We make components for radio-controlled models and assemble small drives on our own line. Helicopter builders ask us for a standard-size digital servo to move the swashplate.

1. Volume: 20,000 a year, steady over several years.
2. Output at 7.4 V: 1.35 N m at stall, and 60 degrees in 0.09 s unloaded. It must hold 0.34 N m for good.
3. Link: a ball link with a 2 mm thread-forming screw, 7.5 mm from the output axis, on any of four sides. It pulls sideways with 180 N at stall and 45 N for good.
4. Travel: at least 60 degrees each way. Past that, the shaft must be stopped before the position sensing is harmed, even at stall torque.
5. Play at the output: under 1 degree.
6. Mount: the frame has a 41 x 20.5 mm opening. The servo hangs in it on four rubber grommets, 4.8 mm across at the neck, on a pitch of 49.5 x 10 mm. The lead end may go in first, at a tilt.
7. Output spline: the common 25-tooth type, 5.9 mm across, with an M3 screw, so that builders can fit other horns.
8. Room: no more than 28 mm below the mounting face and 21 mm above it, horn and screw included.
9. Mass: no more than 60 g with horn and lead.
10. Supply: 6.0 to 7.4 V, working from 4.8 to 8.4 V, through the usual keyed three-contact plug of 2.54 mm pitch. Each contact carries 3.5 A at most. The lead must reach 250 mm.
11. Command: pulses of 1,520 or 760 microseconds.
12. Environment: strong vibration and dust, in dry weather.
13. Service: our bench must be able to change gears and motor with small hand tools and a soldering iron.

---

**What the swashplate asks of the shaft**

Stall torque at the link's radius is 1.35 N m / 7.5 mm = 180 N, pulling sideways above the case. The shaft is therefore a loaded cantilever as well as a gear's axle. The speed is 667 degrees a second, or 111 rpm. The lasting load is a quarter of stall, which sets the heat.

I take a coreless motor 17 mm across and 17 long, with 24,000 rpm unloaded and 9.3 mN m at stall. An iron-cored motor would carry its iron into every reversal, and the output feels rotor inertia multiplied by the square of the reduction, here about 45,000. At 213:1 and an assumed 70% efficiency the coreless motor gives 9.3 mN m x 213 x 0.7 = 1.38 N m. Its free speed gives 113 rpm. Both margins are thin.

**Four meshes in a 20 mm body**

The frame opening holds the body to 20 mm wide, so a wheel inside can be about 17 mm across. At module 0.5 that is 33 teeth, and with a 10-tooth pinion the last mesh gives 3.3:1. Two more meshes would have to give 8:1 each: 88 teeth against 11, or 26 mm at module 0.3. That doesn't fit, so there are three more, at 48:12, 49:11 and 47:13.

If each gear had its own pin in a row, motor and output would stand 37.75 mm apart, and with their radii the row would need 55 mm. I fold the train instead. Gears 1 and 3 share a centre pin, 10.75 mm from the output. Gear 2 runs on a second pin directly over the motor, 9 mm further on. Motor and output are then 19.75 mm apart, in a case 40 mm long.

The fold costs height and needs care where gears pass. The second pin stands on a moulded hood over the motor pinion, and gear 2 is a bell that reaches down round that hood. The first pinion's tips pass the output wheel's by only 0.13 mm in plan, so its teeth end 0.45 mm below that wheel. A plain neck carries gear 3 above them.

**Teeth: the material follows the force**

With losses shared over the meshes, the tooth forces at stall are about 5, 18, 64 and 164 N from the motor on. The first wheel is moulded acetal, the second is brass, and the third is case-hardened 16MnCr5. The pinions have a profile shift of +0.4 against undercut, and the wheels as much negative, which keeps the centres standard.

The output wheel is 42CrMo4 steel, hardened and tempered, in one piece with its shaft. Its load is 164 N / (4 mm x 0.5 mm) = 82 MPa before the tooth's form factor, or an estimated 280 MPa at the root. Aluminium 7075-T6 would bear that at stall, but not for an endless number of cycles. Its flanks would wear first, and a tooth lost in flight frees the swashplate, so that the rotor can strike someone. In steel this part, about 1 cm³, weighs 5 g more, which makes the servo 59 g and uses nearly all the slack in mass. The gear's life is to be tested.

At 20,000 a year, hobbing from bar suits the metal gears. Each compound gear is a pinion whose teeth are turned down to stubs at one end, with the wheel pressed over them. The hob can then run through, and the stub teeth carry the torque.

**A shaft held above and below its wheel**

Two 6 x 10 x 3 ball bearings carry the output gear. The upper one sits in the roof. The lower one sits inside the gear, on a fixed hollow post. Their centres are 8.4 mm apart. I take the link's pull in the middle of the horn's disc, 8.1 mm above the upper one; each millimetre that the ball stands higher adds 21 N there. At stall that one carries 180 x 16.5 / 8.4 = 354 N from the link and some 40 N from the teeth, close to 400 N together. This is nearly twice the static rating of such a bearing. The lower one carries 180 x 8.1 / 8.4 = 174 N from the link and up to 130 N from the teeth, about 300 N, which is over the rating too. At the lasting load they carry about 100 and 75 N. A ball on top of the disc stands some 4 mm higher, which makes about 480 and 390 N at stall. Both must give way to larger ball bearings, with static ratings above 500 N and 400 N, about 15 and 13 mm across. The upper one no longer passes between the stop's shoulders, and the lower one leaves 0.9 mm under the gear's teeth, so roof, stop and gear have to be worked out anew.

**Reading the angle, and stopping it**

A magnetic sensor on the main board would lie 21 mm below the output gear, so it would need a second board under the deck. A potentiometer fits there directly. Its shaft rises through the hollow post into an acetal coupler in the gear, with no gear play between shaft and sensor.

The potentiometer covers 220 degrees. A lug on the output gear meets shoulders in the upper case at 95 degrees each way, which is 190 in all. At stall the lug presses with 1.35 N m / 6.2 mm = 218 N on about 2.2 x 1.9 mm, or 52 MPa.

**Three mouldings that hold the centres**

A two-part case with a closed floor would not let motor, potentiometer and board in from below. I use three mouldings in PA6-GF30, which is stiff and light and suits this volume. The middle case has the deck with the lower seats; the upper case has the upper seats and the ears. They locate on a lip with 0.02 mm of play a side. The moulds need correcting after first shots, to hold the seats' centres within 0.02 mm. Draft is 0.6 degrees on most walls.

The ears' slots open to the tips, so the rubber grommets slide in. Bronze bushes hold both ends of the centre pin and the top of the second pin.

The horn is PA6, 21 mm across, with three holes on each of four sides. A 2 mm link screw in the 2 mm disc presses with 180 / (2 x 2) = 45 MPa. Moist PA6 yields at about that, and a ball above the disc also tilts the screw. The horn needs glass-filled nylon and a disc thickened on its underside, worked out with that tilt.

**Current, heat and the lead**

Stall current is 3.2 A at 7.4 V and would be 3.6 A at 8.4 V, over the plug's rating. A shunt under the MOSFET bridge lets the controller end each pulse at 3.3 A. After a second of stall it falls back to 0.8 A. The winding has 7.4 / 3.2 = 2.3 ohm, so that leaves 1.5 W.

The board lies flat over the bottom cover, with the motor's tags soldered through it. Three wires with a loop rise to the potentiometer, so the board can be lifted out. The 300 mm lead leaves through a rubber grommet trapped in the end wall. No wire crosses the moving joint.

**Going together and coming apart**

- Bush, potentiometer and second pin go into the middle case.
- Gear 1 slides in sideways under the second pin's boss, and the centre pin passes through it.
- The motor follows from below with two screws, then grommet and board.
- Gear 2, the output gear and gear 3 go on from above.
- The upper case comes down, guided by the lip's tall ends before the pins reach their bushes.
- Bottom cover, four long screws, label, horn and horn screw finish it.

With horn and case screws out, the three upper gears lift off. Motor and gear 1 need the tags unsoldered. Motor and horn screws have locking patches against vibration.

**Check against the brief**

- **Volume:** the moulded and hobbed pieces suit 20,000 a year. Not costed.
- **Stall torque, speed:** 1.38 N m against 1.35, and 0.0886 s against 0.09, by calculation; to be tested, since friction and voltage drop could use up the margin. The run-up from rest has only 1.4 ms, but coreless motors of this size usually lose 10 ms or more in it, so 60 degrees from rest would take about 0.1 s, which is likely a miss. It needs a motor with a lighter rotor and more power, within the plug's 3.5 A, as another ratio only trades torque for speed.
- **Holding 0.34 N m:** 0.8 A gives a quarter of 1.38 N m, or 0.345, and friction helps to hold. That puts 1.5 W in the winding; its temperature is to be tested.
- **Link at 180 N:** missed at both bearings, which go over their static rating, the upper one by the most. The horn hole isn't shown to bear it until the horn is strengthened. The lower post and the horn hole are to be tested.
- **Link at 45 N:** about 100 N on the upper bearing and 11 MPa in the horn hole, before the screw's tilt; wear is to be tested.
- **Travel:** met, 95 degrees each way against 60, and 15 short of the potentiometer's end. The stops' strength, at stall torque and when hit at full speed, is to be tested.
- **Play:** an estimated 0.65 degrees, of which 0.44 is in the teeth; to be tested. Centres 0.02 mm too far apart add 0.15, and the teeth's own tolerances have yet to be added up against the 1 degree.
- **Mount:** met for the 40 x 20 mm body in its 41 x 20.5 mm opening and the grommet pitch of 49.5 x 10 mm. The lead's grommet stands 4 mm out, so that end goes in first.
- **Spline:** met, 25 teeth, 5.9 mm, M3.
- **Room:** met as drawn, 25.1 mm of 28 below and 18.9 mm of 21 above. An upper bearing 5 mm thick instead of 3 would leave 0.1 mm above, to be checked once it is chosen.
- **Mass:** met as drawn, 59 g of 60, but missed with the larger bearings. Their 5.5 g or so in place of 1.5 g, less some 1 g bored out of the gear, makes it about 62 g. At least 2 g, and what the stronger horn and the other motor add, must come off other parts, the brass bell and the case first.
- **Supply, lead:** plug current is held to 3.3 A of 3.5 and the lead is 300 mm for a reach of 250. Working from 4.8 to 8.4 V isn't shown; regulator and bridge must be worked out for both ends. The limit and the command pulses depend on firmware still to be written and tested.
- **Environment:** lipped joints without gaskets; dust and vibration are to be tested.
- **Service:** met with screwdriver, pliers and soldering iron, as long as spare motors and gears come with their pressed-on parts fitted.

The part that I expect to wear out first is the upper output bearing. At stall it carries nearly twice its static rating, which can dent its rings.

The model below doesn't have these changes yet, and they hold up the release:

- output bearings that carry the link's pull at stall, with the whole servo kept under 60 g and weighed again
- a horn whose link holes bear that pull, with the ball above the disc
- a motor that turns the output 60 degrees in 0.09 s from rest and keeps the stall torque, within the plug's 3.5 A


design.py (build123d, millimetres) builds the pieces and their assembly, and ends with product, the parts list, where each made piece names the folder of its shop programs. Its other words: bodies: what moves as one, the first standing still; joins: how the copies of a body hold; joints: a tree, each at 0 in the pose drawn; stops: copies that meet at the end of a range; couples: gears, screws, belts and cables; cables: drawn only; order: each copy with the way it comes from, and how far; show: about six seconds of the product at work; stands: false if it is held, hung or bolted down; mounted: what a wall, door or bench holds; part_of: the larger machine; yearly: how many are made in a year; spec: the ratings, loads, sizes and flows of such a product; drives: what moves each axis; tools: tool points with their payload. Part 1 of 2:

FILE: design.py
"""Standard-size digital swashplate servo: coreless motor, four spur meshes, potentiometer, round horn."""
from math import acos, cos, pi, radians, sin, tan
from typing import NamedTuple

from build123d import *


class Teeth(NamedTuple):
    module: float
    count: int
    shift: float
    backlash: float  # comes off each tooth

    @property
    def tip_d(self):
        return self.module * (self.count + 2 + 2 * self.shift)

    @property
    def root_d(self):
        return self.module * (self.count - 2.5 + 2 * self.shift)


def centres(pinion, wheel):
    return pinion.module * (pinion.count + wheel.count) / 2


# Gear train, 213:1. The fast meshes have the most backlash, as little of it reaches the output: 0.65 degrees with the pins' play
MOTOR_PINION, WHEEL_1 = Teeth(0.3, 12, 0.4, 0.025), Teeth(0.3, 48, -0.4, 0.04)
PINION_1, WHEEL_2 = Teeth(0.3, 11, 0.4, 0.03), Teeth(0.3, 49, -0.4, 0.03)
PINION_2, WHEEL_3 = Teeth(0.3, 13, 0.4, 0.022), Teeth(0.3, 47, -0.4, 0.022)
PINION_3, OUTPUT_WHEEL = Teeth(0.5, 10, 0.4, 0.02), Teeth(0.5, 33, -0.4, 0.02)
PRESSURE_ANGLE = 20
STUB_1_D, STUB_2_D, STUB_3_D = 3.6, 4.2, 5.3  # each wheel sits on the stubs of its pinion's teeth
TRAVEL = 95  # each way, to the stops

# Axes. One mould half forms the seats of each case, and is corrected after first shots to hold their centres within 0.02; the meshes bear 0.05
OUTPUT_X = 10
CENTRE_X = OUTPUT_X - centres(PINION_3, OUTPUT_WHEEL)
MOTOR_X = CENTRE_X - centres(MOTOR_PINION, WHEEL_1)  # the second pin stands over the motor

# Fits
STEEL_PRESS, PRESS, SOFT_PRESS = 0.025, 0.05, 0.08  # the steel, the brass and the acetal wheel on their stubs
ROOT_PLAY = 0.04  # over the roots of the stubs
BUSH_PRESS, BEARING_PRESS, PIN_PRESS = 0.03, 0.05, 0.02  # knurled bushes, upper bearing and second pin in their moulded seats
COUPLER_PRESS, BLADE_GRIP = 0.05, 0.01  # the coupler's ends in the output gear; its cheeks on the potentiometer's blade
SLIP = 0.015  # journal and post in their inner rings
END_FLOAT, ROOM = 0.2, 0.2  # of the output gear between its bearings; between a wheel and a moulded wall
LIP_PLAY, PILOT_PLAY = 0.05, 0.02  # a side: the bottom cover, and the upper case, which carries the gears' upper seats
LEAD_IN, MOUTH = 0.2, 0.3  # chamfers on metal ends, and on pockets and bushes

# Case
LENGTH, WIDTH, HEIGHT, CORNER_R = 40, 20, 36.6, 1.3
LOWER_SEAM, UPPER_SEAM, SEAM_CHAMFER = 2.2, 21, 0.2
DRAFT = 0.6
WALL, INSIDE_R, LIP, LIP_H = 1.15, 0.4, 0.8, 0.9
GUIDE_X, GUIDE_H, GUIDE_T = 13.5, 2.7, 1  # the upper lip and its tall ends
SCREW_PITCH_X, SCREW_PITCH_Y, COLUMN_R = 35.4, 15.4, 2.05
SCREW_D, SCREW_L, SCREW_PILOT, SCREW_CLEAR = 2, 25, 1.75, 2.2

# Upper case: roof
NOSE_Z, RIDGE_X, ROOF_Z = 30.4, -0.8, 34.6
TAIL_X, TAIL_Z = 16.5, 32.4
ROOF_EDGE_R, EDGE_R, RIDGE_R, TAIL_R = 0.7, 0.2, 12, 2
TOP_Z = 35  # of label pad, panel and pin boss
PAD_FRONT_X, PAD_BACK_X, PAD_W, PAD_R = -13.5, -1.1, 17.4, 0.8
PAD_SLANT, SIDE_SLANT = 33, 4
PANEL_FRONT_X, PANEL_BACK_X = 0.4, 17.7
NOTCH_D, PIN_BOSS_D = 6.2, 3.6
CONE_FOOT_D, CONE_TOP_D, CONE_R, SHAFT_HOLE_D = 13.6, 10.2, 0.6, 6.3
LABEL_X, LABEL_L, LABEL_W, LABEL_T, LABEL_R = -7.5, 10.4, 16.2, 0.1, 0.5

# Upper case: ears, to the standard-size servo mount with four rubber grommets
EAR_SPAN, EAR_W, EAR_Z, EAR_T = 54.2, 17.3, 25.1, 2.4
EAR_R, EAR_ROOT_R = 0.8, 0.7
MOUNT_PITCH_X, MOUNT_PITCH_Y, MOUNT_D, THROAT_W = 49.5, 10, 4.8, 2.7
RIB_SPAN, RIB_W, RIB_H = 49.6, 1.9, 1

# Upper case: inside
CEILING_Z, PIN_TOP_Z = 32.6, 34.1
SEAT_RING_D, BUSH_BOSS_D = 12.4, 5.6
SHOULDER_W, SHOULDER_L, SHOULDER_Z, SHOULDER_CORE = 4.3, 3.6, 30.2, 1.6
PILOT_FLOOR = 1.3

# Middle case: inside
MIDDLE_WALL, DECK_Z, DECK_TOP_Z = 1.4, 20, 21.2
HOOD_D, HOOD_ROOM_Z, HOOD_Z = 7, 24.2, 25.2
HOOD_BOSS_D, HOOD_TOP_Z = 4.9, 27.5
POST_D, POST_BORE = 7, 3.5
PLINTH_X, PLINTH_Z = 2, 22.1
POST_RIB_W, POST_RIB_Z, POST_RIBS = 1.6, 23.9, 5
WELL_D, WELL_Z, WELL_WALL = 17.3, 11, 1
POT_SCREW_PITCH, POT_BOSS_D, POT_PILOT, POT_SEAT_Z = 13, 3.6, 1.4, 16.2
POT_WEB_W = 0.8
BOARD_RIB_X, BOARD_RIB_W, BOARD_RIB_L = 5, 0.8, 1.2

# Bottom cover
FOOT_CHAMFER, END_INSET = 1, 1.7
RELIEF_X, RELIEF_Y, RELIEF_Z, RELIEF_R, RELIEF_SLANT = 14.5, 5.2, 1.4, 2, 20
FLOOR_T, COVER_LIP_X, LEDGE = 1, 14.2, 0.6

# Pins and bushes
PIN_D, PIN_BORE, GEAR_BORE, PIN_DRILL = 2, 2, 2.01, 1.85  # the pins are a push fit in their bushes, and the gears run on them
HARD_BORE = 2.03  # the second pinion is hardened, and its bore is too small to grind
PRESSED_BORE = 2.02  # of the third pinion, which closes by 0.01 under its steel wheel
CENTRE_PIN_Z, CENTRE_PIN_L = 20.7, 13.3
SECOND_PIN_Z, SECOND_PIN_L = 25, 9
BUSH_D, BUSH_L = 3.6, 1.6

# Heights and widths of the gears, which leave 0.25 of end float on each pin
MOTOR_PINION_Z, MOTOR_PINION_L = 21.9, 2.1
PINION_1_Z, PINION_1_L, STUB_1_L, WHEEL_1_T = 22.35, 3.35, 1.3, 1.2
NECK_1_D, NECK_1_L = 2.7, 0.35  # gear 3 bears on this plain end, so the first pinion's teeth can't float up to the output wheel
PINION_2_Z, PINION_2_L, STUB_2_L, WHEEL_2_T = 27.55, 4.75, 2.05, 1.25
PINION_3_Z, PINION_3_L, STUB_3_L, WHEEL_3_T = 25.75, 6.6, 2.1, 2
BELL_D, BELL_H, BELL_BORE, BELL_DEPTH, BELL_CHAMFER = 9.6, 5.55, 7.6, 3.7, 0.3

# Output gear and its bearings
OUTPUT_Z, SKIRT_D, SKIRT_H, OUTPUT_T, COLLAR_D = 24.2, 12, 1.6, 4, 6.5
BEARING_BORE, BEARING_D, BEARING_W = 6, 10, 3  # MR106ZZ
UPPER_SEAT_D, LOWER_SEAT_D = BEARING_D - BEARING_PRESS, BEARING_D - 0.01
RELIEF_D, RELIEF_H = 8.5, 0.2  # clears the lower bearing's inner ring
KEY_L, KEY_W, KEY_H = 5, 3.3, 2.2  # the coupler's pocket
COUPLER_W, COUPLER_SLOT_L = 3, 3.4
LUG_R, LUG_W, LUG_H, LUG_ROOT_R = 7.3, 2.4, 2.3, 2.5  # the stop lug
RUN_OUT_D, RUN_OUT_L = 5.2, 0.6
HORN_THREAD, HORN_PITCH, HORN_TAP_L = 3, 0.5, 5.6
HORN_TAP_DRILL, HORN_DRILL_L, HORN_DRILL_POINT = 2.5, 7, 0.45

# The standard 25T servo spline: a V serration, with tooth and gap alike at half depth
SPLINE_TEETH, SPLINE_D, SPLINE_ROOT_D, SPLINE_LAND = 25, 5.9, 5.3, 2  # crest and root are so many degrees wide
SPLINE_Z, SHAFT_TOP_Z, SPLINE_CHAMFER = 37.2, 41, 0.4
SPLINE_PRESS = 0.04  # the horn's socket is so much smaller

# Horn
HORN_D, HORN_T, HORN_H, HUB_D, HUB_R = 21, 2, 6, 9.4, 0.8
HORN_HOLE_D, HORN_HOLE_R, HORN_HOLE_PITCH = 1.6, 7.5, 3.5
HORN_COLLAR_D, HORN_COLLAR_H = 7.1, 0.5
HORN_RECESS_D, HORN_RECESS_H = 6.1, 1
GROOVE_D, GROOVE_H, GUSSET_W, GUSSETS = 9.2, 0.3, 0.5, 8

MOTOR_D, MOTOR_L, NOSE_D, NOSE_H = 17, 17, 5, 1
MOTOR_Z, TAG_L = 20.3, 2  # the recessed seat keeps the motor off the board
MOTOR_SHAFT_D, KNURL_D = 2, 2.05
MOTOR_SCREW_Z = 21.5
MOTOR_THREAD, MOTOR_TAP_L, MOTOR_SCREW_PITCH, TAG_PITCH = 1.6, 2.6, 11, 11
POT_L, POT_W, POT_H, POT_FLANGE_T = 12, 9, 4.2, 0.6
POT_BUSH_D, POT_BUSH_H, POT_SHAFT_D, BLADE_T, BLADE_POINT = 4, 1.6, 3, 1.3, 0.4
POT_LUG_X, POT_LUG_PITCH, POT_LUG_H = 2.5, 2, 1.5

# Board
BOARD_L, BOARD_W, BOARD_T, BOARD_R = 27.6, 17, 0.8, 0.6
TONGUE_X, TONGUE_W = 17.6, 9.4
LEAD_PAD_X, LEAD_PAD_PITCH, POT_PAD_X = 15, 2.2, 12.2
TAG_HOLE, LEAD_HOLE, POT_HOLE = 1.3, 1, 0.7

# Grommet, lead and J-type servo plug
NECK_W, NECK_H, GROMMET_L = 6, 3.2, 4.2
SQUEEZE = 0.3  # the notch is so much smaller than the neck, which then grips the lead
FLANGE_W, FLANGE_H, FLANGE_T, INNER_FLANGE_T = 7.4, 4.2, 1.3, 0.9
CORE_D, SENSOR_WIRE_D, LEAD_BEND_R = 1.2, 0.7, 3.8
PLUG_L, PLUG_W, PLUG_T, PLUG_PITCH = 14, 8, 2.7, 2.54
PLUG_X, PLUG_Y = 12, 16

ON_FLOOR = (Align.CENTER, Align.CENTER, Align.MIN)
HANGING = (Align.CENTER, Align.CENTER, Align.MAX)


def lean(height, angle=DRAFT):
    return height * tan(radians(angle))


FOOT_INSET = lean(EAR_Z - LOWER_SEAM)  # the case narrows from the ears to the bottom cover
MOUTH_INSET = MIDDLE_WALL - lean(DECK_Z - LOWER_SEAM)
WHEEL_1_Z = PINION_1_Z + STUB_1_L - WHEEL_1_T
WHEEL_2_Z = PINION_2_Z + STUB_2_L - BELL_H
WHEEL_3_Z = PINION_3_Z + PINION_3_L - STUB_3_L
OUTPUT_TOP_Z = OUTPUT_Z + SKIRT_H + OUTPUT_T
COLLAR_Z = CEILING_Z - END_FLOAT
KEY_Z = OUTPUT_Z + BEARING_W + RELIEF_H
POST_TOP_Z = OUTPUT_Z + BEARING_W - 0.1
JOURNAL_D = BEARING_BORE - SLIP
HORN_Z = SPLINE_Z
HORN_SEAT_Z = HORN_Z + HORN_H - HORN_RECESS_H
BOARD_TOP_Z = LOWER_SEAM + BOARD_T
TAG_PADS = [(MOTOR_X, side * TAG_PITCH / 2) for side in (-1, 1)]
LEAD_PADS = [(LEAD_PAD_X, k * LEAD_PAD_PITCH) for k in (-1, 0, 1)]  # ground, supply, signal
POT_PADS = [(POT_PAD_X, k * POT_LUG_PITCH) for k in (-1, 0, 1)]  # ground, wiper, 3.3 V
GROMMET_X, LEAD_Z = LENGTH / 2 - FOOT_INSET + 0.02, LOWER_SEAM + (NECK_H - SQUEEZE) / 2

MOTOR_TURN = 180 / MOTOR_PINION.count  # its teeth stand in the first wheel's gaps


# Sketches that several pieces share

def tooth_outline(teeth, tip_d=None, root_d=None):
    """Involute teeth, radial under the base circle; the first one lies on +X."""
    m, angle = teeth.module, radians(PRESSURE_ANGLE)
    tip, root = (tip_d or teeth.tip_d) / 2, (root_d or teeth.root_d) / 2
    base = m * teeth.count / 2 * cos(angle)
    thickness = m * (pi / 2 + 2 * teeth.shift * tan(angle)) - teeth.backlash
    foot = base if base > root + m / 10 else root
    knee = foot + (tip - foot) / 3
    spans = [(foot, knee), (knee, tip)] if teeth.count < 17 else [(foot, tip)]

    def flank(r, middle, side):
        pressure = acos(min(base / r, 1))
        turn = middle + side * (thickness / (m * teeth.count) + tan(angle) - angle - tan(pressure) + pressure)
        return r * cos(turn), r * sin(turn)

    pitch, edges = 2 * pi / teeth.count, []
    for k in range(teeth.count):
        a = k * pitch
        for side in (-1, 1):
            edges += [Edge.make_three_point_arc(*(flank(r, a, side) for r in (low, (low + high) / 2, high))) for low, high in spans]
            if foot > root:
                edges.append(Edge.make_line(flank(root, a, side), flank(foot, a, side)))
        edges += [
            Edge.make_three_point_arc(flank(tip, a, -1), flank(tip, a, 0), flank(tip, a, 1)),
            Edge.make_three_point_arc(flank(root, a, 1), flank(root, a + pitch / 2, 0), flank(root, a + pitch, -1)),
        ]
    face = Face(Wire(edges))
    return face if face.normal_at().Z > 0 else -face


def spline_corners(press=0):
    """The first gap lies on +X."""
    pitch, half = 360 / SPLINE_TEETH, SPLINE_LAND / 2
    tooth = [(SPLINE_ROOT_D, half), (SPLINE_D, pitch / 2 - half), (SPLINE_D, pitch / 2 + half), (SPLINE_ROOT_D, pitch - half)]
    return [((d - press) / 2 * cos(radians(k * pitch + turn)), (d - press) / 2 * sin(radians(k * pitch + turn)))
            for k in range(SPLINE_TEETH) for d, turn in tooth]


def stub_hole(pinion, stub_d, press=PRESS):
    """A wheel's toothed hole: tight on the tips of the pinion's stub teeth, and close on their flanks."""
    return tooth_outline(pinion._replace(backlash=pinion.backlash - 0.01), stub_d - press, pinion.root_d + ROOT_PLAY)


def lug_outline():
    """The output gear's collar with its stop lug, which points along +X."""
    with BuildSketch() as sketch:
        Circle(COLLAR_D / 2)
        Rectangle(LUG_R + 1, LUG_W, align=(Align.MIN, Align.CENTER))
        fillet(sketch.vertices().filter_by(lambda v: 0 < v.X < COLLAR_D / 2 - 0.01), LUG_ROOT_R)
        Circle(LUG_R, mode=Mode.INTERSECT)
    return sketch.sketch


def footprint(z, inset=0):
    with BuildSketch(Plane.XY.offset(z)) as sketch:
        RectangleRounded(LENGTH - 2 * inset, WIDTH - 2 * inset, CORNER_R - inset)
    return sketch.sketch


def room_outline(z, inset, column_r=COLUMN_R, corner_r=INSIDE_R):
    """The inside of the case, between the four screw columns."""
    end, side = LENGTH / 2 - inset, WIDTH / 2 - inset
    with BuildSketch(Plane.XY.offset(z)) as sketch:
        Rectangle(2 * end, 2 * side)
        with GridLocations(SCREW_PITCH_X + WIDTH, SCREW_PITCH_Y + WIDTH, 2, 2):
            RectangleRounded(2 * column_r + WIDTH, 2 * column_r + WIDTH, column_r, mode=Mode.SUBTRACT)
        fillet(sketch.vertices().filter_by(lambda v: abs(v.X) > end - 0.01 or abs(v.Y) > side - 0.01), corner_r)
    return sketch.sketch


def lip_outline(z, inset):
    """A lip that enters a room of that outline."""
    outer, inner = LIP_PLAY, LIP_PLAY + LIP
    with BuildSketch(Plane.XY.offset(z)) as sketch:
        add(room_outline(0, inset + outer, COLUMN_R + outer))
        add(room_outline(0, inset + inner, COLUMN_R + inner, INSIDE_R / 2), mode=Mode.SUBTRACT)
    return sketch.sketch


def screw_places(z):
    return [(sx * SCREW_PITCH_X / 2, sy * SCREW_PITCH_Y / 2, z) for sx in (-1, 1) for sy in (-1, 1)]


def roof_profile(drop=0):
    """The upper case from the side."""
    end = LENGTH / 2
    with BuildSketch(Plane.XZ) as sketch:
        Polygon((-end, 0), (end, 0), (end, TAIL_Z - drop), (TAIL_X, ROOF_Z - drop), (RIDGE_X, ROOF_Z - drop),
                (-end, NOSE_Z - drop), align=None)
        for x, radius in ((RIDGE_X, RIDGE_R), (TAIL_X, TAIL_R)):
            fillet(sketch.vertices().filter_by_position(Axis.X, x - 0.1, x + 0.1), radius)
    return sketch.sketch


def plateau(front, back, front_slant, back_slant, foot_z, inset=0):
    """A level pad with slanted sides that stands out of the roof."""
    top_z = TOP_Z - inset
    with BuildPart() as pad:
        for z in (foot_z, top_z):
            x0, x1 = front + inset - lean(top_z - z, front_slant), back - inset + lean(top_z - z, back_slant)
            with BuildSketch(Plane.XY.offset(z)):
                with Locations(((x0 + x1) / 2, 0)):
                    RectangleRounded(x1 - x0, PAD_W - 2 * inset + 2 * lean(top_z - z, SIDE_SLANT), PAD_R)
        loft(ruled=True)
    return pad.part


def drafted(sketch, height, angle=DRAFT):
    """A level sketch extruded along Z; it narrows by the angle on its way."""
    base, solids = Plane.XY.offset(sketch.vertices()[0].Z), []
    for face in sketch.faces():
        solid = Solid.extrude(face.translate((0, 0, min(height, 0))), Vector(0, 0, abs(height)))
        walls = [f for f in solid.faces() if abs(f.normal_at().Z) < 0.5]
        solids.append(solid.draft(walls, base, angle if height > 0 else -angle))
    return Compound(solids)


def peg(x, z, d, height, angle=DRAFT, y=0):
    """A drafted boss or core pin, d across at z; a negative height hangs down."""
    return Solid.make_cone(d / 2, d / 2 - lean(abs(height), angle), abs(height), Plane((x, y, z), z_dir=(0, 0, height)))


# Case

def gear_room():
    """The hollow of the upper case."""
    with BuildPart() as room:
        add(drafted(room_outline(UPPER_SEAM, WALL), HEIGHT - UPPER_SEAM))
        extrude(roof_profile(WALL), amount=WIDTH, both=True, mode=Mode.INTERSECT)
        add(plateau(PAD_FRONT_X, PAD_BACK_X, PAD_SLANT, SIDE_SLANT, NOSE_Z - 0.6, WALL))
    return room.part


def make_upper_case():
    ear_top = EAR_Z + EAR_T
    with BuildPart() as case:
        # Shell, widest at the underside of the ears
        add(drafted(footprint(EAR_Z), HEIGHT - EAR_Z))
        extrude(roof_profile(), amount=WIDTH, both=True, mode=Mode.INTERSECT)
        roof = case.faces().filter_by(lambda f: f.normal_at().Z > 0.5)
        rim = [e for f in case.faces() if 0 < f.normal_at().Z < 0.5 for e in f.edges() if e in roof.edges()]
        fillet(rim, ROOF_EDGE_R)
        add(drafted(footprint(EAR_Z), UPPER_SEAM - EAR_Z))
        chamfer(case.faces().sort_by(Axis.Z)[0].edges(), SEAM_CHAMFER)

        # Panel with its notch, label pad, pin boss, label recess and output cone
        with BuildPart() as panel:
            add(plateau(PANEL_FRONT_X, PANEL_BACK_X, SIDE_SLANT, PAD_SLANT, TAIL_Z - 0.2))
            with Locations((CENTRE_X, 0, TOP_Z)):
                Cylinder(NOTCH_D / 2, TOP_Z - NOSE_Z, align=HANGING, mode=Mode.SUBTRACT)
            fillet(panel.faces().sort_by(Axis.Z)[-1].edges(), EDGE_R)
        with BuildPart() as pad:
            add(plateau(PAD_FRONT_X, PAD_BACK_X, PAD_SLANT, SIDE_SLANT, NOSE_Z))
            with Locations((CENTRE_X, 0, TOP_Z)):
                Cylinder(PIN_BOSS_D / 2, WALL, align=HANGING)
            fillet(pad.faces().sort_by(Axis.Z)[-1].edges(), EDGE_R)
        with BuildSketch(Plane.XY.offset(TOP_Z)):
            with Locations((LABEL_X, 0)):
                RectangleRounded(LABEL_L + 0.2, LABEL_W + 0.2, LABEL_R)
        extrude(amount=-LABEL_T, mode=Mode.SUBTRACT)
        with Locations((OUTPUT_X, 0, TOP_Z)):
            Cone(CONE_FOOT_D / 2, CONE_TOP_D / 2, HEIGHT - TOP_Z, align=ON_FLOOR)
        fillet(case.faces().sort_by(Axis.Z)[-1].edges(), CONE_R)

        # Ears with their root blends, open slots and ribs
        with BuildPart() as ears:
            with BuildSketch(Plane.XZ) as side:
                with Locations((0, EAR_Z + EAR_T / 2)):
                    Rectangle(EAR_SPAN, EAR_T)
                    Rectangle(LENGTH - 0.1, EAR_T + 4 * EAR_ROOT_R)
                roots = side.vertices().filter_by(lambda v: abs(v.X) < LENGTH / 2 and EAR_Z - 0.1 < v.Y < ear_top + 0.1)
                fillet(roots, EAR_ROOT_R)
            extrude(amount=EAR_W / 2, both=True)
            fillet(ears.edges().filter_by(Axis.Z).filter_by(lambda e: abs(e.center().X) > MOUNT_PITCH_X / 2), EAR_R)
            with BuildSketch(Plane.XY.offset(EAR_Z)):
                with GridLocations(MOUNT_PITCH_X, MOUNT_PITCH_Y, 2, 2):
                    Circle(MOUNT_D / 2)
                with GridLocations(EAR_SPAN, MOUNT_PITCH_Y, 2, 2):
                    Rectangle(MOUNT_D, THROAT_W)
            extrude(amount=EAR_T, mode=Mode.SUBTRACT)
            tops = ears.edges().filter_by_position(Axis.Z, ear_top - 0.01, ear_top + 0.01)
            fillet(tops.filter_by(lambda e: abs(e.center().X) > LENGTH / 2 + EAR_ROOT_R), EDGE_R / 2)
        with BuildPart() as ribs:
            with BuildSketch(Plane.XY.offset(ear_top)):
                SlotOverall(RIB_SPAN, RIB_W)
            extrude(amount=RIB_H)
            fillet(ribs.faces().sort_by(Axis.Z)[-1].edges(), EDGE_R)

        # Hollow, with the bearing's ring, bosses for the pin bushes and two stop shoulders that stand on the side walls
        add(gear_room(), mode=Mode.SUBTRACT)
        add(peg(OUTPUT_X, CEILING_Z, SEAT_RING_D, WALL, -DRAFT))
        for x in (CENTRE_X, MOTOR_X):
            add(peg(x, CEILING_Z, BUSH_BOSS_D, PIN_TOP_Z - CEILING_Z + 0.1, -DRAFT))
        with BuildSketch(Plane.XY.offset(SHOULDER_Z), mode=Mode.PRIVATE) as shoulders:
            for way in (-1, 1):
                with Locations(Location((OUTPUT_X, 0), way * TRAVEL)):
                    with Locations(((BEARING_D + SHOULDER_W) / 2 + 0.1, way * ((SHOULDER_L + LUG_W) / 2 + 0.02))):
                        RectangleRounded(SHOULDER_W, SHOULDER_L, INSIDE_R / 2)
                        with Locations((SHOULDER_CORE / 2, 0)):  # cored, so that the side wall doesn't sink
                            Circle(SHOULDER_CORE / 2, mode=Mode.SUBTRACT)
            with Locations((CENTRE_X, 0)):
                Circle(WHEEL_3.tip_d / 2 + 1.5 * ROOM, mode=Mode.SUBTRACT)
        add(drafted(shoulders.sketch, ROOF_Z - WALL / 2 - SHOULDER_Z, -DRAFT))

        # Bearing seat with a relief over the inner ring, bush pockets and the screws' pilot holes
        with Locations((OUTPUT_X, 0, CEILING_Z)):
            Cylinder(UPPER_SEAT_D / 2, BEARING_W, align=ON_FLOOR, mode=Mode.SUBTRACT)
            Cone((UPPER_SEAT_D + MOUTH) / 2, UPPER_SEAT_D / 2, MOUTH, align=ON_FLOOR, mode=Mode.SUBTRACT)
            Cylinder(UPPER_SEAT_D / 2 - 0.8, BEARING_W + 0.15, align=ON_FLOOR, mode=Mode.SUBTRACT)
            Cylinder(SHAFT_HOLE_D / 2, HEIGHT - CEILING_Z, align=ON_FLOOR, mode=Mode.SUBTRACT)
        with Locations((CENTRE_X, 0, CEILING_Z), (MOTOR_X, 0, CEILING_Z)):
            Cylinder((BUSH_D - BUSH_PRESS) / 2, PIN_TOP_Z - CEILING_Z, align=ON_FLOOR, mode=Mode.SUBTRACT)
            Cone((BUSH_D + MOUTH) / 2, (BUSH_D - BUSH_PRESS) / 2, MOUTH, align=ON_FLOOR, mode=Mode.SUBTRACT)
        for x, y, z in screw_places(UPPER_SEAM):
            add(peg(x, z, SCREW_PILOT, (NOSE_Z if x < 0 else TAIL_Z) - PILOT_FLOOR - z, y=y), mode=Mode.SUBTRACT)
            with Locations((x, y, z)):
                Cone(SCREW_CLEAR / 2, SCREW_PILOT / 2, 2 * MOUTH, align=ON_FLOOR, mode=Mode.SUBTRACT)
    return case.part


def hood_room():
    """The way for the motor's nose and pinion: half round, and square toward gear 1."""
    width = NOSE_D + 0.06
    with BuildSketch(Plane.XY.offset(MOTOR_Z)) as sketch:
        with Locations((MOTOR_X, 0)):
            Circle(width / 2)
            Rectangle(width / 2 + 0.05, width, align=(Align.MIN, Align.CENTER))
    return drafted(sketch.sketch, HOOD_ROOM_Z - MOTOR_Z)


def motor_room():
    """The hollow of the middle case."""
    with BuildPart() as room:
        add(drafted(room_outline(LOWER_SEAM, MOUTH_INSET), DECK_Z - LOWER_SEAM))
        fillet(room.faces().sort_by(Axis.Z)[-1].edges(), INSIDE_R / 2)
    return room.part


def upper_lip():
    """The lip that enters the upper case. Its tall ends guide that case before the pins reach their bushes."""
    with BuildPart() as lip:
        add(drafted(room_outline(UPPER_SEAM, WALL + PILOT_PLAY, COLUMN_R + PILOT_PLAY), GUIDE_H))
        chamfer(lip.faces().sort_by(Axis.Z)[-1].edges(), MOUTH)
        add(drafted(room_outline(UPPER_SEAM, WALL + GUIDE_T, COLUMN_R + GUIDE_T, INSIDE_R / 4), GUIDE_H, -DRAFT), mode=Mode.SUBTRACT)
        with BuildSketch(Plane.XZ):
            low, high, ramp = UPPER_SEAM + LIP_H, UPPER_SEAM + GUIDE_H, GUIDE_X - lean(GUIDE_H - LIP_H, 30)
            Polygon((-ramp, low), (ramp, low), (GUIDE_X, high), (-GUIDE_X, high), align=None)
        extrude(amount=WIDTH, both=True, mode=Mode.SUBTRACT)
    return lip.part


def make_middle_case():
    boss_top = CENTRE_PIN_Z + BUSH_L - 0.1
    with BuildPart() as case:
        # Shell, deck and the lip that enters the upper case
        add(drafted(footprint(UPPER_SEAM, lean(EAR_Z - UPPER_SEAM)), LOWER_SEAM - UPPER_SEAM))
        chamfer(case.faces().sort_by(Axis.Z)[0].edges(), SEAM_CHAMFER)
        add(motor_room(), mode=Mode.SUBTRACT)
        extrude(room_outline(UPPER_SEAM, WALL + LIP / 2, COLUMN_R + LIP / 2), amount=DECK_TOP_Z - UPPER_SEAM)
        add(upper_lip())

        # Motor seat, and the hood over its pinion with the second pin's boss; gear 1 slides in from the side, under that boss
        with BuildSketch(Plane.XY.offset(MOTOR_SCREW_Z), mode=Mode.PRIVATE) as lane:
            with Locations((CENTRE_X, 0)):
                Rectangle(WHEEL_1.tip_d + 2 * ROOM, WIDTH)
        wheel_room = drafted(lane.sketch, HOOD_TOP_Z - MOTOR_SCREW_Z, -DRAFT)
        add(peg(MOTOR_X, DECK_Z, MOTOR_D + 0.1, MOTOR_Z - DECK_Z), mode=Mode.SUBTRACT)
        add(peg(MOTOR_X, DECK_TOP_Z, MOTOR_D, MOTOR_SCREW_Z - DECK_TOP_Z, 30))
        with BuildPart():
            add(peg(MOTOR_X, MOTOR_SCREW_Z, HOOD_D, HOOD_Z - MOTOR_SCREW_Z, 1))
            add(wheel_room, mode=Mode.SUBTRACT)
        add(hood_room(), mode=Mode.SUBTRACT)
        add(peg(MOTOR_X, HOOD_ROOM_Z, HOOD_BOSS_D, HOOD_TOP_Z - HOOD_ROOM_Z))
        with Locations((MOTOR_X, 0, HOOD_TOP_Z)):
            Cylinder((PIN_D - PIN_PRESS) / 2, HOOD_TOP_Z - SECOND_PIN_Z, align=HANGING, mode=Mode.SUBTRACT)
            Cone((PIN_D - PIN_PRESS) / 2, (PIN_D + MOUTH) / 2, MOUTH, align=HANGING, mode=Mode.SUBTRACT)
        with Locations((MOTOR_X, 0, MOTOR_Z)):
            with GridLocations(0, MOTOR_SCREW_PITCH, 1, 2):
                Cylinder(MOTOR_THREAD / 2 + 0.1, MOTOR_SCREW_Z - MOTOR_Z, align=ON_FLOOR, mode=Mode.SUBTRACT)

        # Post for the lower bearing, cut back for the first wheel, on a plinth and a fan of ribs
        floor = room_outline(0, WALL + LIP / 2, COLUMN_R + LIP / 2)
        with BuildSketch(Plane.XY.offset(DECK_TOP_Z), mode=Mode.PRIVATE) as plinth:
            add(floor)
            with Locations((PLINTH_X, 0)):
                Rectangle(LENGTH, WIDTH, align=(Align.MAX, Align.CENTER), mode=Mode.SUBTRACT)
        extrude(plinth.sketch, amount=PLINTH_Z - DECK_TOP_Z)
        with BuildSketch(Plane.XY.offset(PLINTH_Z), mode=Mode.PRIVATE) as fan:
            with Locations((OUTPUT_X, 0)):
                with PolarLocations(0, POST_RIBS, -90, 180, endpoint=True):
                    Rectangle(WIDTH / 2, POST_RIB_W, align=(Align.MIN, Align.CENTER))
            add(floor, mode=Mode.INTERSECT)
        with BuildPart():
            add(drafted(fan.sketch, POST_RIB_Z - PLINTH_Z))
            add(peg(OUTPUT_X, PLINTH_Z, POST_D, OUTPUT_Z - PLINTH_Z))
            add(wheel_room, mode=Mode.SUBTRACT)
        with Locations((OUTPUT_X, 0, OUTPUT_Z)):
            Cylinder(JOURNAL_D / 2, POST_TOP_Z - OUTPUT_Z - LEAD_IN, align=ON_FLOOR)
        with Locations((OUTPUT_X, 0, POST_TOP_Z)):
            Cone(JOURNAL_D / 2, JOURNAL_D / 2 - LEAD_IN, LEAD_IN, align=HANGING)

        # The post is hollow for the potentiometer's bush and shaft
        add(peg(OUTPUT_X, DECK_Z, POST_BORE, POST_TOP_Z - DECK_Z), mode=Mode.SUBTRACT)
        with Locations((OUTPUT_X, 0, DECK_Z)):
            Cylinder(POT_BUSH_D / 2 + LIP_PLAY, POT_BUSH_H, align=ON_FLOOR, mode=Mode.SUBTRACT)
            Cone(POT_BUSH_D / 2 + MOUTH, POT_BUSH_D / 2, MOUTH, align=ON_FLOOR, mode=Mode.SUBTRACT)

        # Boss for the centre pin's bush
        add(peg(CENTRE_X, DECK_TOP_Z, BUSH_BOSS_D + 0.4, boss_top - DECK_TOP_Z, 2))
        with Locations((CENTRE_X, 0, boss_top)):
            Cylinder((BUSH_D - BUSH_PRESS) / 2, boss_top - CENTRE_PIN_Z, align=HANGING, mode=Mode.SUBTRACT)
            Cone((BUSH_D - BUSH_PRESS) / 2, (BUSH_D + MOUTH) / 2, MOUTH, align=HANGING, mode=Mode.SUBTRACT)

        # Under the deck: motor well, bosses for the potentiometer and ribs that hold the board down
        with BuildSketch(Plane.XY.offset(WELL_Z), mode=Mode.PRIVATE) as well:
            with Locations((MOTOR_X, 0)):
                Circle(WELL_D / 2 + WELL_WALL)
                Circle(WELL_D / 2, mode=Mode.SUBTRACT)
            with Locations((MOTOR_X + WELL_D / 8, 0)):
                Rectangle(WELL_D, WIDTH - 2, align=(Align.MIN, Align.CENTER), mode=Mode.INTERSECT)
        add(drafted(well.sketch, DECK_Z - WELL_Z, -DRAFT))
        with BuildSketch(Plane.XY.offset(POT_SEAT_Z), mode=Mode.PRIVATE) as bosses:
            with Locations((OUTPUT_X, 0)):
                with PolarLocations(POT_SCREW_PITCH / 2, 2, 90):
                    Circle(POT_BOSS_D / 2)
                    Rectangle((WIDTH - POT_SCREW_PITCH) / 2 - 1, POT_WEB_W, align=(Align.MIN, Align.CENTER))
        add(drafted(bosses.sketch, DECK_Z - POT_SEAT_Z, -DRAFT))
        with Locations((OUTPUT_X, 0, POT_SEAT_Z)):
            with GridLocations(0, POT_SCREW_PITCH, 1, 2):
                Cylinder(POT_PILOT / 2, DECK_Z - POT_SEAT_Z + 0.2, align=ON_FLOOR, mode=Mode.SUBTRACT)
        with BuildSketch(Plane.XY.offset(BOARD_TOP_Z), mode=Mode.PRIVATE) as ribs:
            with Locations((BOARD_RIB_X, 0)):
                with GridLocations(0, BOARD_W + BOARD_RIB_L / 3, 1, 2):
                    Rectangle(BOARD_RIB_W, BOARD_RIB_L)
        add(drafted(ribs.sketch, DECK_Z - BOARD_TOP_Z, -DRAFT))

        # Screw holes, and the notch for the grommet
        for x, y, z in screw_places(UPPER_SEAM):
            add(peg(x, z, SCREW_CLEAR, LOWER_SEAM - z, -DRAFT, y), mode=Mode.SUBTRACT)
        with BuildSketch(Plane.YZ.offset(LENGTH / 2)):
            with Locations((0, LEAD_Z)):
                Trapezoid(NECK_W - SQUEEZE / 2, NECK_H - SQUEEZE, 88)
        extrude(amount=-2 * MOUTH_INSET, mode=Mode.SUBTRACT)
    return case.part


def make_bottom_cover():
    with BuildPart() as cover:
        # Plate with chamfered sides and slanted ends
        extrude(footprint(0, FOOT_INSET), amount=LOWER_SEAM)
        chamfer(cover.faces().sort_by(Axis.Z)[0].edges(), FOOT_CHAMFER)
        with BuildSketch(Plane.XZ):
            foot, top = LENGTH / 2 - END_INSET, LENGTH / 2
            Polygon((-foot, 0), (foot, 0), (top, LOWER_SEAM), (-top, LOWER_SEAM), align=None)
        extrude(amount=WIDTH, both=True, mode=Mode.INTERSECT)

        # Corner reliefs for the screw heads
        with BuildSketch(mode=Mode.PRIVATE) as reliefs:
            with GridLocations(2 * RELIEF_X + WIDTH, 2 * RELIEF_Y + WIDTH, 2, 2):
                RectangleRounded(WIDTH, WIDTH, RELIEF_R)
        add(drafted(reliefs.sketch, RELIEF_Z, RELIEF_SLANT), mode=Mode.SUBTRACT)
        with Locations(*screw_places(RELIEF_Z)):
            Cylinder(SCREW_CLEAR / 2, LOWER_SEAM - RELIEF_Z, align=ON_FLOOR, mode=Mode.SUBTRACT)

        # Lips at the corners, open at both ends so that the cover fits either way round, and a tray whose ledges carry the board
        with BuildSketch(Plane.XY.offset(LOWER_SEAM)):
            add(lip_outline(0, MOUTH_INSET))
            Rectangle(2 * COVER_LIP_X, WIDTH, mode=Mode.SUBTRACT)
            Rectangle(LENGTH, TONGUE_W + 2 * LIP_PLAY, mode=Mode.SUBTRACT)
        extrude(amount=LIP_H)
        with BuildSketch(Plane.XY.offset(LOWER_SEAM), mode=Mode.PRIVATE) as tray:
            Rectangle(BOARD_L - LEDGE, BOARD_W - 2 * LEDGE)
            Rectangle(2 * TONGUE_X, TONGUE_W - 2 * LEDGE)
            fillet(tray.vertices(), 2 * INSIDE_R)
        with BuildPart(mode=Mode.SUBTRACT) as hollow:
            add(drafted(tray.sketch, FLOOR_T - LOWER_SEAM, 5))
            fillet(hollow.faces().sort_by(Axis.Z)[0].edges(), INSIDE_R)
    return cover.part


def make_label():
    with BuildPart() as label:
        with BuildSketch():
            RectangleRounded(LABEL_L, LABEL_W, LABEL_R)
        extrude(amount=LABEL_T)
    return label.part


def lead_slot():
    with BuildSketch(Plane.YZ) as sketch:
        SlotOverall(3 * CORE_D, CORE_D)
    return sketch.sketch


def make_grommet():
    """Along +X from the outside of the end wall, its middle on the lead."""
    wall = MOUTH_INSET - FOOT_INSET + 0.05
    with BuildPart() as grommet:
        with BuildSketch(Plane.YZ):
            RectangleRounded(FLANGE_W, FLANGE_H, 0.8)
        extrude(amount=FLANGE_T)
        with BuildSketch(Plane.YZ.offset(FLANGE_T)):
            RectangleRounded(NECK_W + 0.3, NECK_H + 0.1, 1)
        extrude(amount=GROMMET_L - FLANGE_T, taper=5)
        with BuildSketch(Plane.YZ):
            Rectangle(NECK_W, NECK_H)
        extrude(amount=-wall)
        with BuildSketch(Plane.YZ.offset(-wall)):
            Rectangle(FLANGE_W, NECK_H - SQUEEZE)
        extrude(amount=-INNER_FLANGE_T)
        extrude(lead_slot(), amount=GROMMET_L, both=True, mode=Mode.SUBTRACT)
    return grommet.part


# Gear train

def thrust_d(teeth):
    """The flat end of a pinion's stubs, which bears on a bush or boss."""
    return max(teeth.root_d - 0.1, BUSH_D - 2 * LEAD_IN)


def make_pinion(teeth, length, stub_d, stub_l, stub_up, bore=GEAR_BORE, neck_d=0, neck_l=0):
    """At one end its teeth are turned down to stubs with a lead-in, for the wheel."""
    tip, way = (length, -1) if stub_up else (0, 1)
    with BuildPart() as pinion:
        extrude(tooth_outline(teeth), amount=length - neck_l)
        if neck_l:
            Cylinder(neck_d / 2, length, align=ON_FLOOR)
        with BuildSketch(Plane.XZ):
            r, shoulder = stub_d / 2, tip + way * stub_l
            Polygon((thrust_d(teeth) / 2, tip), (r, tip + way * MOUTH), (r, shoulder), (teeth.tip_d, shoulder), (teeth.tip_d, tip), align=None)
        revolve(axis=Axis.Z, mode=Mode.SUBTRACT)
        Cylinder(bore / 2, length, align=ON_FLOOR, mode=Mode.SUBTRACT)
    return pinion.part


def make_motor_pinion():
    with BuildPart() as pinion:
        extrude(tooth_outline(MOTOR_PINION), amount=MOTOR_PINION_L)
        Cylinder(PIN_BORE / 2, MOTOR_PINION_L, align=ON_FLOOR, mode=Mode.SUBTRACT)
        Cone(PIN_BORE / 2 + LEAD_IN / 2, PIN_BORE / 2, LEAD_IN / 2, align=ON_FLOOR, mode=Mode.SUBTRACT)
    return pinion.part


def make_first_pinion():
    return make_pinion(PINION_1, PINION_1_L, STUB_1_D, STUB_1_L, stub_up=False, neck_d=NECK_1_D, neck_l=NECK_1_L)


def make_second_pinion():
    return make_pinion(PINION_2, PINION_2_L, STUB_2_D, STUB_2_L, stub_up=False, bore=HARD_BORE)


def make_third_pinion():
    return make_pinion(PINION_3, PINION_3_L, STUB_3_D, STUB_3_L, stub_up=True, bore=PRESSED_BORE)


def make_first_wheel():
    with BuildPart() as wheel:
        extrude(tooth_outline(WHEEL_1), amount=WHEEL_1_T)
        extrude(stub_hole(PINION_1, STUB_1_D, SOFT_PRESS), amount=WHEEL_1_T, mode=Mode.SUBTRACT)
    return wheel.part


def make_second_wheel():
    """A bell that reaches down round the hood."""
    with BuildPart() as wheel:
        extrude(tooth_outline(WHEEL_2), amount=WHEEL_2_T)
        Cylinder(BELL_D / 2, BELL_H, align=ON_FLOOR)
        chamfer(wheel.faces().sort_by(Axis.Z)[-1].edges(), BELL_CHAMFER)
        Cylinder(BELL_BORE / 2, BELL_DEPTH, align=ON_FLOOR, mode=Mode.SUBTRACT)
        extrude(stub_hole(PINION_2, STUB_2_D), amount=BELL_H, mode=Mode.SUBTRACT)
    return wheel.part


def make_third_wheel():
    with BuildPart() as wheel:
        extrude(tooth_outline(WHEEL_3), amount=WHEEL_3_T)
        extrude(stub_hole(PINION_3, STUB_3_D, STEEL_PRESS), amount=WHEEL_3_T, mode=Mode.SUBTRACT)
    return wheel.part


def make_output_gear():
    top, shoulder, spline = SHAFT_TOP_Z - OUTPUT_Z, COLLAR_Z - OUTPUT_Z, SPLINE_Z - OUTPUT_Z
    with BuildPart() as gear:
        Cylinder(SKIRT_D / 2, SKIRT_H, align=ON_FLOOR)
        extrude(Plane.XY.offset(SKIRT_H) * tooth_outline(OUTPUT_WHEEL), amount=OUTPUT_T)
        Cylinder(COLLAR_D / 2, shoulder, align=ON_FLOOR)
        Cylinder(JOURNAL_D / 2, spline - RUN_OUT_L, align=ON_FLOOR)
        chamfer(gear.faces().sort_by(Axis.Z)[-1].edges(), LEAD_IN)
        extrude(Plane.XY.offset(SKIRT_H + OUTPUT_T) * lug_outline(), amount=LUG_H)
        Cylinder(RUN_OUT_D / 2, spline, align=ON_FLOOR)  # the spline's broach runs out in this neck
        with BuildSketch(Plane.XY.offset(spline)):
            Polygon(*spline_corners(), align=None)
        extrude(amount=top - spline)
        with BuildSketch(Plane.XZ):
            r = SPLINE_D / 2
            Polygon((r - SPLINE_CHAMFER, top), (r + SPLINE_CHAMFER, top - 2 * SPLINE_CHAMFER), (r + SPLINE_CHAMFER, top), align=None)
        revolve(axis=Axis.Z, mode=Mode.SUBTRACT)
        # Seat for the lower bearing, and the pocket for the coupler
        Cylinder(LOWER_SEAT_D / 2, BEARING_W, align=ON_FLOOR, mode=Mode.SUBTRACT)
        Cone(LOWER_SEAT_D / 2 + LEAD_IN, LOWER_SEAT_D / 2, LEAD_IN, align=ON_FLOOR, mode=Mode.SUBTRACT)
        Cylinder(RELIEF_D / 2, KEY_Z - OUTPUT_Z, align=ON_FLOOR, mode=Mode.SUBTRACT)
        with BuildSketch(Plane.XY.offset(KEY_Z - OUTPUT_Z)):
            SlotOverall(KEY_L, KEY_W)
        extrude(amount=KEY_H, mode=Mode.SUBTRACT)
        # Thread for the horn screw
        with Locations((0, 0, top)):
            Cylinder(HORN_THREAD / 2, HORN_TAP_L, align=HANGING, mode=Mode.SUBTRACT)
            Cylinder(HORN_TAP_DRILL / 2, HORN_DRILL_L, align=HANGING, mode=Mode.SUBTRACT)
        with Locations((0, 0, top - HORN_DRILL_L)):
            Cone(0, HORN_TAP_DRILL / 2, HORN_DRILL_POINT, align=HANGING, mode=Mode.SUBTRACT)
    return gear.part


def make_coupler():
    """Only its round ends are pressed into the gear. Its cheeks stand free and spring on the blade, which slides with the gear's end float."""
    with BuildPart() as coupler:
        with BuildSketch():
            SlotOverall(KEY_L + COUPLER_PRESS, KEY_W + COUPLER_PRESS)
        extrude(amount=KEY_H)
        chamfer(coupler.faces().sort_by(Axis.Z)[-1].edges(), MOUTH)
        Box(2 * KEY_L, COUPLER_W, KEY_H, align=ON_FLOOR, mode=Mode.INTERSECT)
        with BuildSketch(Plane.YZ):
            half = (BLADE_T - BLADE_GRIP) / 2
            Polygon((-half - MOUTH, 0), (half + MOUTH, 0), (half, MOUTH), (half, KEY_H), (-half, KEY_H), (-half, MOUTH), align=None)
        extrude(amount=COUPLER_SLOT_L / 2, both=True, mode=Mode.SUBTRACT)
    return coupler.part


def make_pin(d, length):
    with BuildPart() as pin:
        Cylinder(d / 2, length, align=ON_FLOOR)
        chamfer(pin.edges().filter_by(GeomType.CIRCLE), LEAD_IN)
    return pin.part


def make_centre_pin():
    return make_pin(PIN_D, CENTRE_PIN_L)


def make_second_pin():
    return make_pin(PIN_D, SECOND_PIN_L)


def make_pin_bush():
    """The pin enters at z = 0, and the other end leads into the case."""
    with BuildPart() as bush:
        Cylinder(BUSH_D / 2, BUSH_L, align=ON_FLOOR)
        Cylinder(PIN_BORE / 2, BUSH_L, align=ON_FLOOR, mode=Mode.SUBTRACT)
        chamfer(bush.faces().sort_by(Axis.Z)[-1].outer_wire().edges(), LEAD_IN)
        chamfer(bush.faces().sort_by(Axis.Z)[0].inner_wires()[0].edges(), MOUTH)
    return bush.part


def make_horn():
    under = HORN_H - HORN_T
    with BuildPart() as horn:
        with Locations((0, 0, under)):
            Cylinder(HORN_D / 2, HORN_T, align=ON_FLOOR)
        fillet(horn.faces().sort_by(Axis.Z)[-1].edges(), EDGE_R)
        add(peg(0, 0, HUB_D, under, -2))
        fillet(horn.edges().filter_by_position(Axis.Z, under - 0.1, under + 0.1).sort_by(SortBy.LENGTH)[0], HUB_R)
        # Collar round the screw, in a shallow groove, with gussets
        with Locations((0, 0, HORN_H - GROOVE_H)):
            Cylinder(GROOVE_D / 2, GROOVE_H, align=ON_FLOOR, mode=Mode.SUBTRACT)
            Cylinder(HORN_COLLAR_D / 2, GROOVE_H + HORN_COLLAR_H, align=ON_FLOOR)
        for k in range(GUSSETS):
            with BuildSketch(Plane.XZ.rotated((0, 0, 360 / GUSSETS * k))):
                inner, outer = HORN_COLLAR_D / 2 - 0.1, GROOVE_D / 2 + 0.1
                Polygon((inner, under), (outer, under), (outer, HORN_H), (inner, HORN_H + HORN_COLLAR_H), align=None)
            extrude(amount=GUSSET_W / 2, both=True)
        with Locations((0, 0, HORN_H - HORN_RECESS_H)):
            Cylinder(HORN_RECESS_D / 2, HORN_T, align=ON_FLOOR, mode=Mode.SUBTRACT)
        # Spline socket, screw hole and four groups of three holes for ball links
        with BuildSketch():
            Polygon(*spline_corners(SPLINE_PRESS), align=None)
        extrude(amount=SHAFT_TOP_Z - HORN_Z, mode=Mode.SUBTRACT)
        Cone(SPLINE_D / 2 + 0.2, SPLINE_ROOT_D / 2 - 0.05, 0.5, align=ON_FLOOR, mode=Mode.SUBTRACT)
        Cylinder(HORN_THREAD / 2 + 0.1, HORN_H, align=ON_FLOOR, mode=Mode.SUBTRACT)
        with BuildSketch(Plane.XY.offset(under)):
            with PolarLocations(HORN_HOLE_R, 4):
                with GridLocations(0, HORN_HOLE_PITCH, 1, 3):
                    Circle(HORN_HOLE_D / 2)
        extrude(amount=HORN_T, mode=Mode.SUBTRACT)
    return horn.part


def make_board():
    with BuildPart() as board:
        with BuildSketch() as outline:
            Rectangle(BOARD_L, BOARD_W)
            Rectangle(TONGUE_X, TONGUE_W, align=(Align.MIN, Align.CENTER))
            fillet(outline.vertices(), BOARD_R)
            for pads, d in ((TAG_PADS, TAG_HOLE), (LEAD_PADS, LEAD_HOLE), (POT_PADS, POT_HOLE)):
                with Locations(*pads):
                    Circle(d / 2, mode=Mode.SUBTRACT)
        extrude(amount=BOARD_T)
    return board.part


# Bought parts

def make_motor():
    """Its front face at z = 0."""
    with BuildPart() as motor:
        Cylinder(MOTOR_D / 2, MOTOR_L, align=HANGING)
        fillet(motor.edges().filter_by(GeomType.CIRCLE), 0.5)
        Cylinder(NOSE_D / 2, NOSE_H, align=ON_FLOOR)
        with Locations((0, 0, NOSE_H)):
            Cylinder(MOTOR_SHAFT_D / 2 + 0.02, MOTOR_L - 1, align=HANGING, mode=Mode.SUBTRACT)
        with GridLocations(0, MOTOR_SCREW_PITCH, 1, 2):
            Cylinder(MOTOR_THREAD / 2, MOTOR_TAP_L, align=HANGING, mode=Mode.SUBTRACT)
        with Locations((0, 0, -MOTOR_L)):
            with GridLocations(0, TAG_PITCH, 1, 2):
                Box(1.1, 0.3, TAG_L, align=HANGING)
    return motor.part


def make_motor_shaft():
    """Its end is knurled for the pinion."""
    tip = MOTOR_PINION_Z + MOTOR_PINION_L - MOTOR_Z
    with BuildPart() as shaft:
        with Locations((0, 0, tip)):
            Cylinder(MOTOR_SHAFT_D / 2, MOTOR_L + 1.5, align=HANGING)
            Cylinder(KNURL_D / 2, MOTOR_PINION_L, align=HANGING)
        chamfer(shaft.faces().sort_by(Axis.Z)[-1].edges(), LEAD_IN)
    return shaft.part


def make_potentiometer():
    """The face of its flange at z = 0."""
    with BuildPart() as pot:
        with BuildSketch(Plane.XY.offset(-POT_FLANGE_T)):
            RectangleRounded(POT_L, POT_W, 1)
        extrude(amount=POT_H)
        with BuildSketch():
            SlotCenterToCenter(POT_SCREW_PITCH, POT_BOSS_D, 90)
            with GridLocations(0, POT_SCREW_PITCH, 1, 2):
                Circle(0.95, mode=Mode.SUBTRACT)
        extrude(amount=-POT_FLANGE_T)
        with Locations((0, 0, POT_H - POT_FLANGE_T)):
            Cylinder(POT_BUSH_D / 2, POT_BUSH_H, align=ON_FLOOR)
        with Locations((0, 0, 0.5)):
            Cylinder(POT_SHAFT_D / 2 + 0.02, POT_H + POT_BUSH_H, align=ON_FLOOR, mode=Mode.SUBTRACT)
        with Locations((POT_LUG_X, 0, -POT_FLANGE_T)):
            with GridLocations(0, POT_LUG_PITCH, 1, 3):
                Box(0.3, 1, POT_LUG_H, align=HANGING)
    return pot.part

def make_potentiometer_shaft():
    """Its blade ends in a chisel point, which turns the free shaft into the coupler's slot."""
    blade_z = KEY_Z - 0.3 - POT_SEAT_Z
    half, tip = BLADE_T / 2, blade_z + KEY_H
    with BuildPart() as shaft:
        with Locations((0, 0, 0.55)):
            Cylinder(POT_SHAFT_D / 2, tip - 0.55, align=ON_FLOOR)
        chamfer(shaft.faces().sort_by(Axis.Z)[-1].edges(), MOUTH)
        with BuildSketch(Plane.YZ):
            Polygon((half, blade_z), (POT_SHAFT_D, blade_z), (POT_SHAFT_D, tip), (half - BLADE_POINT, tip), (half, tip - BLADE_POINT), align=None)
            mirror(about=Plane.YZ)
        extrude(amount=POT_SHAFT_D, both=True, mode=Mode.SUBTRACT)
    return shaft.part


def make_ring(bore, outside, width):
    with BuildPart() as ring:
        Cylinder(outside / 2, width, align=ON_FLOOR)
        Cylinder(bore / 2, width, align=ON_FLOOR, mode=Mode.SUBTRACT)
        chamfer(ring.edges().filter_by(GeomType.CIRCLE), 0.1)
    return ring.part


def make_bearing():
    """Inner ring, and outer ring with its shields."""
    return make_ring(BEARING_BORE, BEARING_BORE + 1.1, BEARING_W), make_ring(BEARING_BORE + 1.2, BEARING_D, BEARING_W)


def make_screw(d, length, head_d, head_h):
    """Cross-recessed pan head; it bears on z = 0."""
    with BuildPart() as screw:
        with BuildSketch(Plane.XZ):
            with BuildLine():
                Polyline((0, head_h), (0, -length), (0.38 * d, -length), (d / 2, 0.12 * d - length), (d / 2, 0),
                         (head_d / 2, 0), (head_d / 2, 0.6 * head_h))
                TangentArc((0, head_h), (head_d / 2, 0.6 * head_h), tangent=(1, 0))
            make_face()
        revolve(axis=Axis.Z)
        for plane in (Plane.XZ, Plane.YZ):
            with BuildSketch(plane):
                Polygon((-0.1 * d, 0.15 * head_h), (0.1 * d, 0.15 * head_h), (0.5 * d, head_h), (-0.5 * d, head_h), align=None)
            extrude(amount=0.1 * d, both=True, mode=Mode.SUBTRACT)
    return screw.part


def make_plug():
    """The lead enters at y = 0; the key runs along one edge."""
    with BuildPart() as plug:
        Box(PLUG_W, PLUG_L, PLUG_T, align=(Align.CENTER, Align.MIN, Align.MIN))
        with Locations((-PLUG_W / 2, PLUG_L, PLUG_T)):
            Box(1, 8, 0.8, align=(Align.MAX, Align.MAX, Align.MAX))
        with Locations((0, PLUG_L, PLUG_T / 2)):
            with GridLocations(PLUG_PITCH, 0, 3, 1):
                Box(1, 12, 1, mode=Mode.SUBTRACT)
        with Locations((0, PLUG_L / 2, PLUG_T)):
            with GridLocations(PLUG_PITCH, 0, 3, 1):
                Box(1.5, 3, 0.8, mode=Mode.SUBTRACT)
    return plug.part


if __name__ == "__main__":
    inner_ring, outer_ring = make_bearing()
    bush = make_pin_bush()
    case_screw, motor_screw, pot_screw = make_screw(SCREW_D, SCREW_L, 3.5, 1.3), make_screw(MOTOR_THREAD, 3, 3.2, 1.3), make_screw(1.7, 4, 3, 1.1)
    FLIP = (180, 0, 0)
    assembly = Compound(children=[
        Location((0, 0, 0)) * make_middle_case(),  # Middle case-1
        Location((0, 0, 0)) * make_upper_case(),  # Upper case-1
        Location((0, 0, 0)) * make_bottom_cover(),  # Bottom cover-1
        *[Location(place, FLIP) * case_screw for place in screw_places(RELIEF_Z)],  # Case screw
        Location((LABEL_X, 0, TOP_Z - LABEL_T)) * make_label(),  # Label-1
        Location((MOTOR_X, 0, MOTOR_Z)) * make_motor(),  # Motor-1
        Location((MOTOR_X, 0, MOTOR_Z)) * make_motor_shaft(),  # Motor shaft-1
        *[Location((MOTOR_X, side * MOTOR_SCREW_PITCH / 2, MOTOR_SCREW_Z)) * motor_screw for side in (-1, 1)],  # Motor screw
        Location((MOTOR_X, 0, MOTOR_PINION_Z), MOTOR_TURN) * make_motor_pinion(),  # Motor pinion-1
        Location((CENTRE_X, 0, CENTRE_PIN_Z + BUSH_L), FLIP) * bush,  # Pin bush-1
        *[Location((x, 0, PIN_TOP_Z - BUSH_L)) * bush for x in (CENTRE_X, MOTOR_X)],  # Pin bush
        Location((CENTRE_X, 0, CENTRE_PIN_Z)) * make_centre_pin(),  # Centre pin-1
        Location((MOTOR_X, 0, SECOND_PIN_Z)) * make_second_pin(),  # Second pin-1
        Location((CENTRE_X, 0, PINION_1_Z)) * make_first_pinion(),  # First pinion-1
        Location((CENTRE_X, 0, WHEEL_1_Z)) * make_first_wheel(),  # First wheel-1
        Location((MOTOR_X, 0, PINION_2_Z)) * make_second_pinion(),  # Second pinion-1
        Location((MOTOR_X, 0, WHEEL_2_Z)) * make_second_wheel(),  # Second wheel-1
        Location((CENTRE_X, 0, PINION_3_Z)) * make_third_pinion(),  # Third pinion-1
        Location((CENTRE_X, 0, WHEEL_3_Z)) * make_third_wheel(),  # Third wheel-1
        Location((OUTPUT_X, 0, OUTPUT_Z)) * make_output_gear(),  # Output gear-1
        Location((OUTPUT_X, 0, KEY_Z)) * make_coupler(),  # Coupler-1
        *[Location((OUTPUT_X, 0, z)) * inner_ring for z in (OUTPUT_Z, CEILING_Z)],  # Bearing inner ring
        *[Location((OUTPUT_X, 0, z)) * outer_ring for z in (OUTPUT_Z, CEILING_Z)],  # Bearing outer ring
        Location((OUTPUT_X, 0, POT_SEAT_Z)) * make_potentiometer(),  # Potentiometer-1
        Location((OUTPUT_X, 0, POT_SEAT_Z)) * make_potentiometer_shaft(),  # Potentiometer shaft-1
        *[Location((OUTPUT_X, side * POT_SCREW_PITCH / 2, POT_SEAT_Z - POT_FLANGE_T), FLIP) * pot_screw for side in (-1, 1)],  # Potentiometer screw
        Location((0, 0, LOWER_SEAM)) * make_board(),  # Board-1
        Location((GROMMET_X, 0, LEAD_Z)) * make_grommet(),  # Grommet-1
        Location((PLUG_X, PLUG_Y, 0), 90) * make_plug(),  # Plug-1
        Location((OUTPUT_X, 0, HORN_Z)) * make_horn(),  # Horn-1
        Location((OUTPUT_X, 0, HORN_SEAT_Z), 40) * make_screw(HORN_THREAD, 6, 5.2, 1.8),  # Horn screw-1
    ])


def made(name, material, finish):
    return {name: {"folder": name.lower().replace(" ", "_"), "material": material, "finish": finish}}


def thread(d, pitch, length, y=0, male=True):
    return {"male": male, "d": d, "pitch": pitch, "from": [0, y, 0], "to": [0, y, -length]}


def hinge(name, x, z, **more):
    return {"name": name, "type": "hinge", "on": "case", "moves": name, "at": [x, 0, z], "axis": [0, 0, 1], **more}


def mesh(follows, drive, pinion, wheel, between):
    return {"follows": follows, "drive": drive, "ratio": -wheel.count / pinion.count, "between": between}


def lead_core(k, finish):
    """From its hole in the board through the grommet; the flat lead turns on edge and runs round behind the case to the plug."""
    y, out, on_edge = k * CORE_D, GROMMET_X + GROMMET_L, LEAD_Z - 1.1 * k * CORE_D
    return {"d": CORE_D, "finish": finish, "through": [
        ["case", [*LEAD_PADS[k + 1], BOARD_TOP_Z + 0.3], [1, 0, 0.3]],
        ["case", [GROMMET_X - 2, y, LEAD_Z], [1, 0, 0]],
        ["case", [out, y, LEAD_Z], [1, 0, 0]],
        ["case", [out + LEAD_BEND_R, y + LEAD_BEND_R, on_edge], [0, 1, 0]],
        ["case", [out + LEAD_BEND_R, PLUG_Y - y - LEAD_BEND_R, on_edge], [0, 1, 0]],
        ["case", [out - 1, PLUG_Y - y, LEAD_Z - 1], [-1, 0, -0.2]],
        ["case", [PLUG_X, PLUG_Y - k * PLUG_PITCH, PLUG_T / 2], [-1, 0, 0]]]}


def sensor_wire(k, finish):
    """With a loop that lets the board be lifted out."""
    x, y = POT_PADS[k + 1]
    return {"d": SENSOR_WIRE_D, "finish": finish, "through": [
        ["case", [OUTPUT_X + POT_LUG_X, y, POT_SEAT_Z - POT_FLANGE_T - POT_LUG_H], [0, 0, -1]],
        ["case", [x - 3, y, 11.3], [-1, 0, 0]],
        ["case", [x - 7, y, 8.6], [0, 0, -1]],
        ["case", [x - 3, y, 5.9], [1, 0, 0]],
        ["case", [x, y, BOARD_TOP_Z], [0, 0, -1]]]}
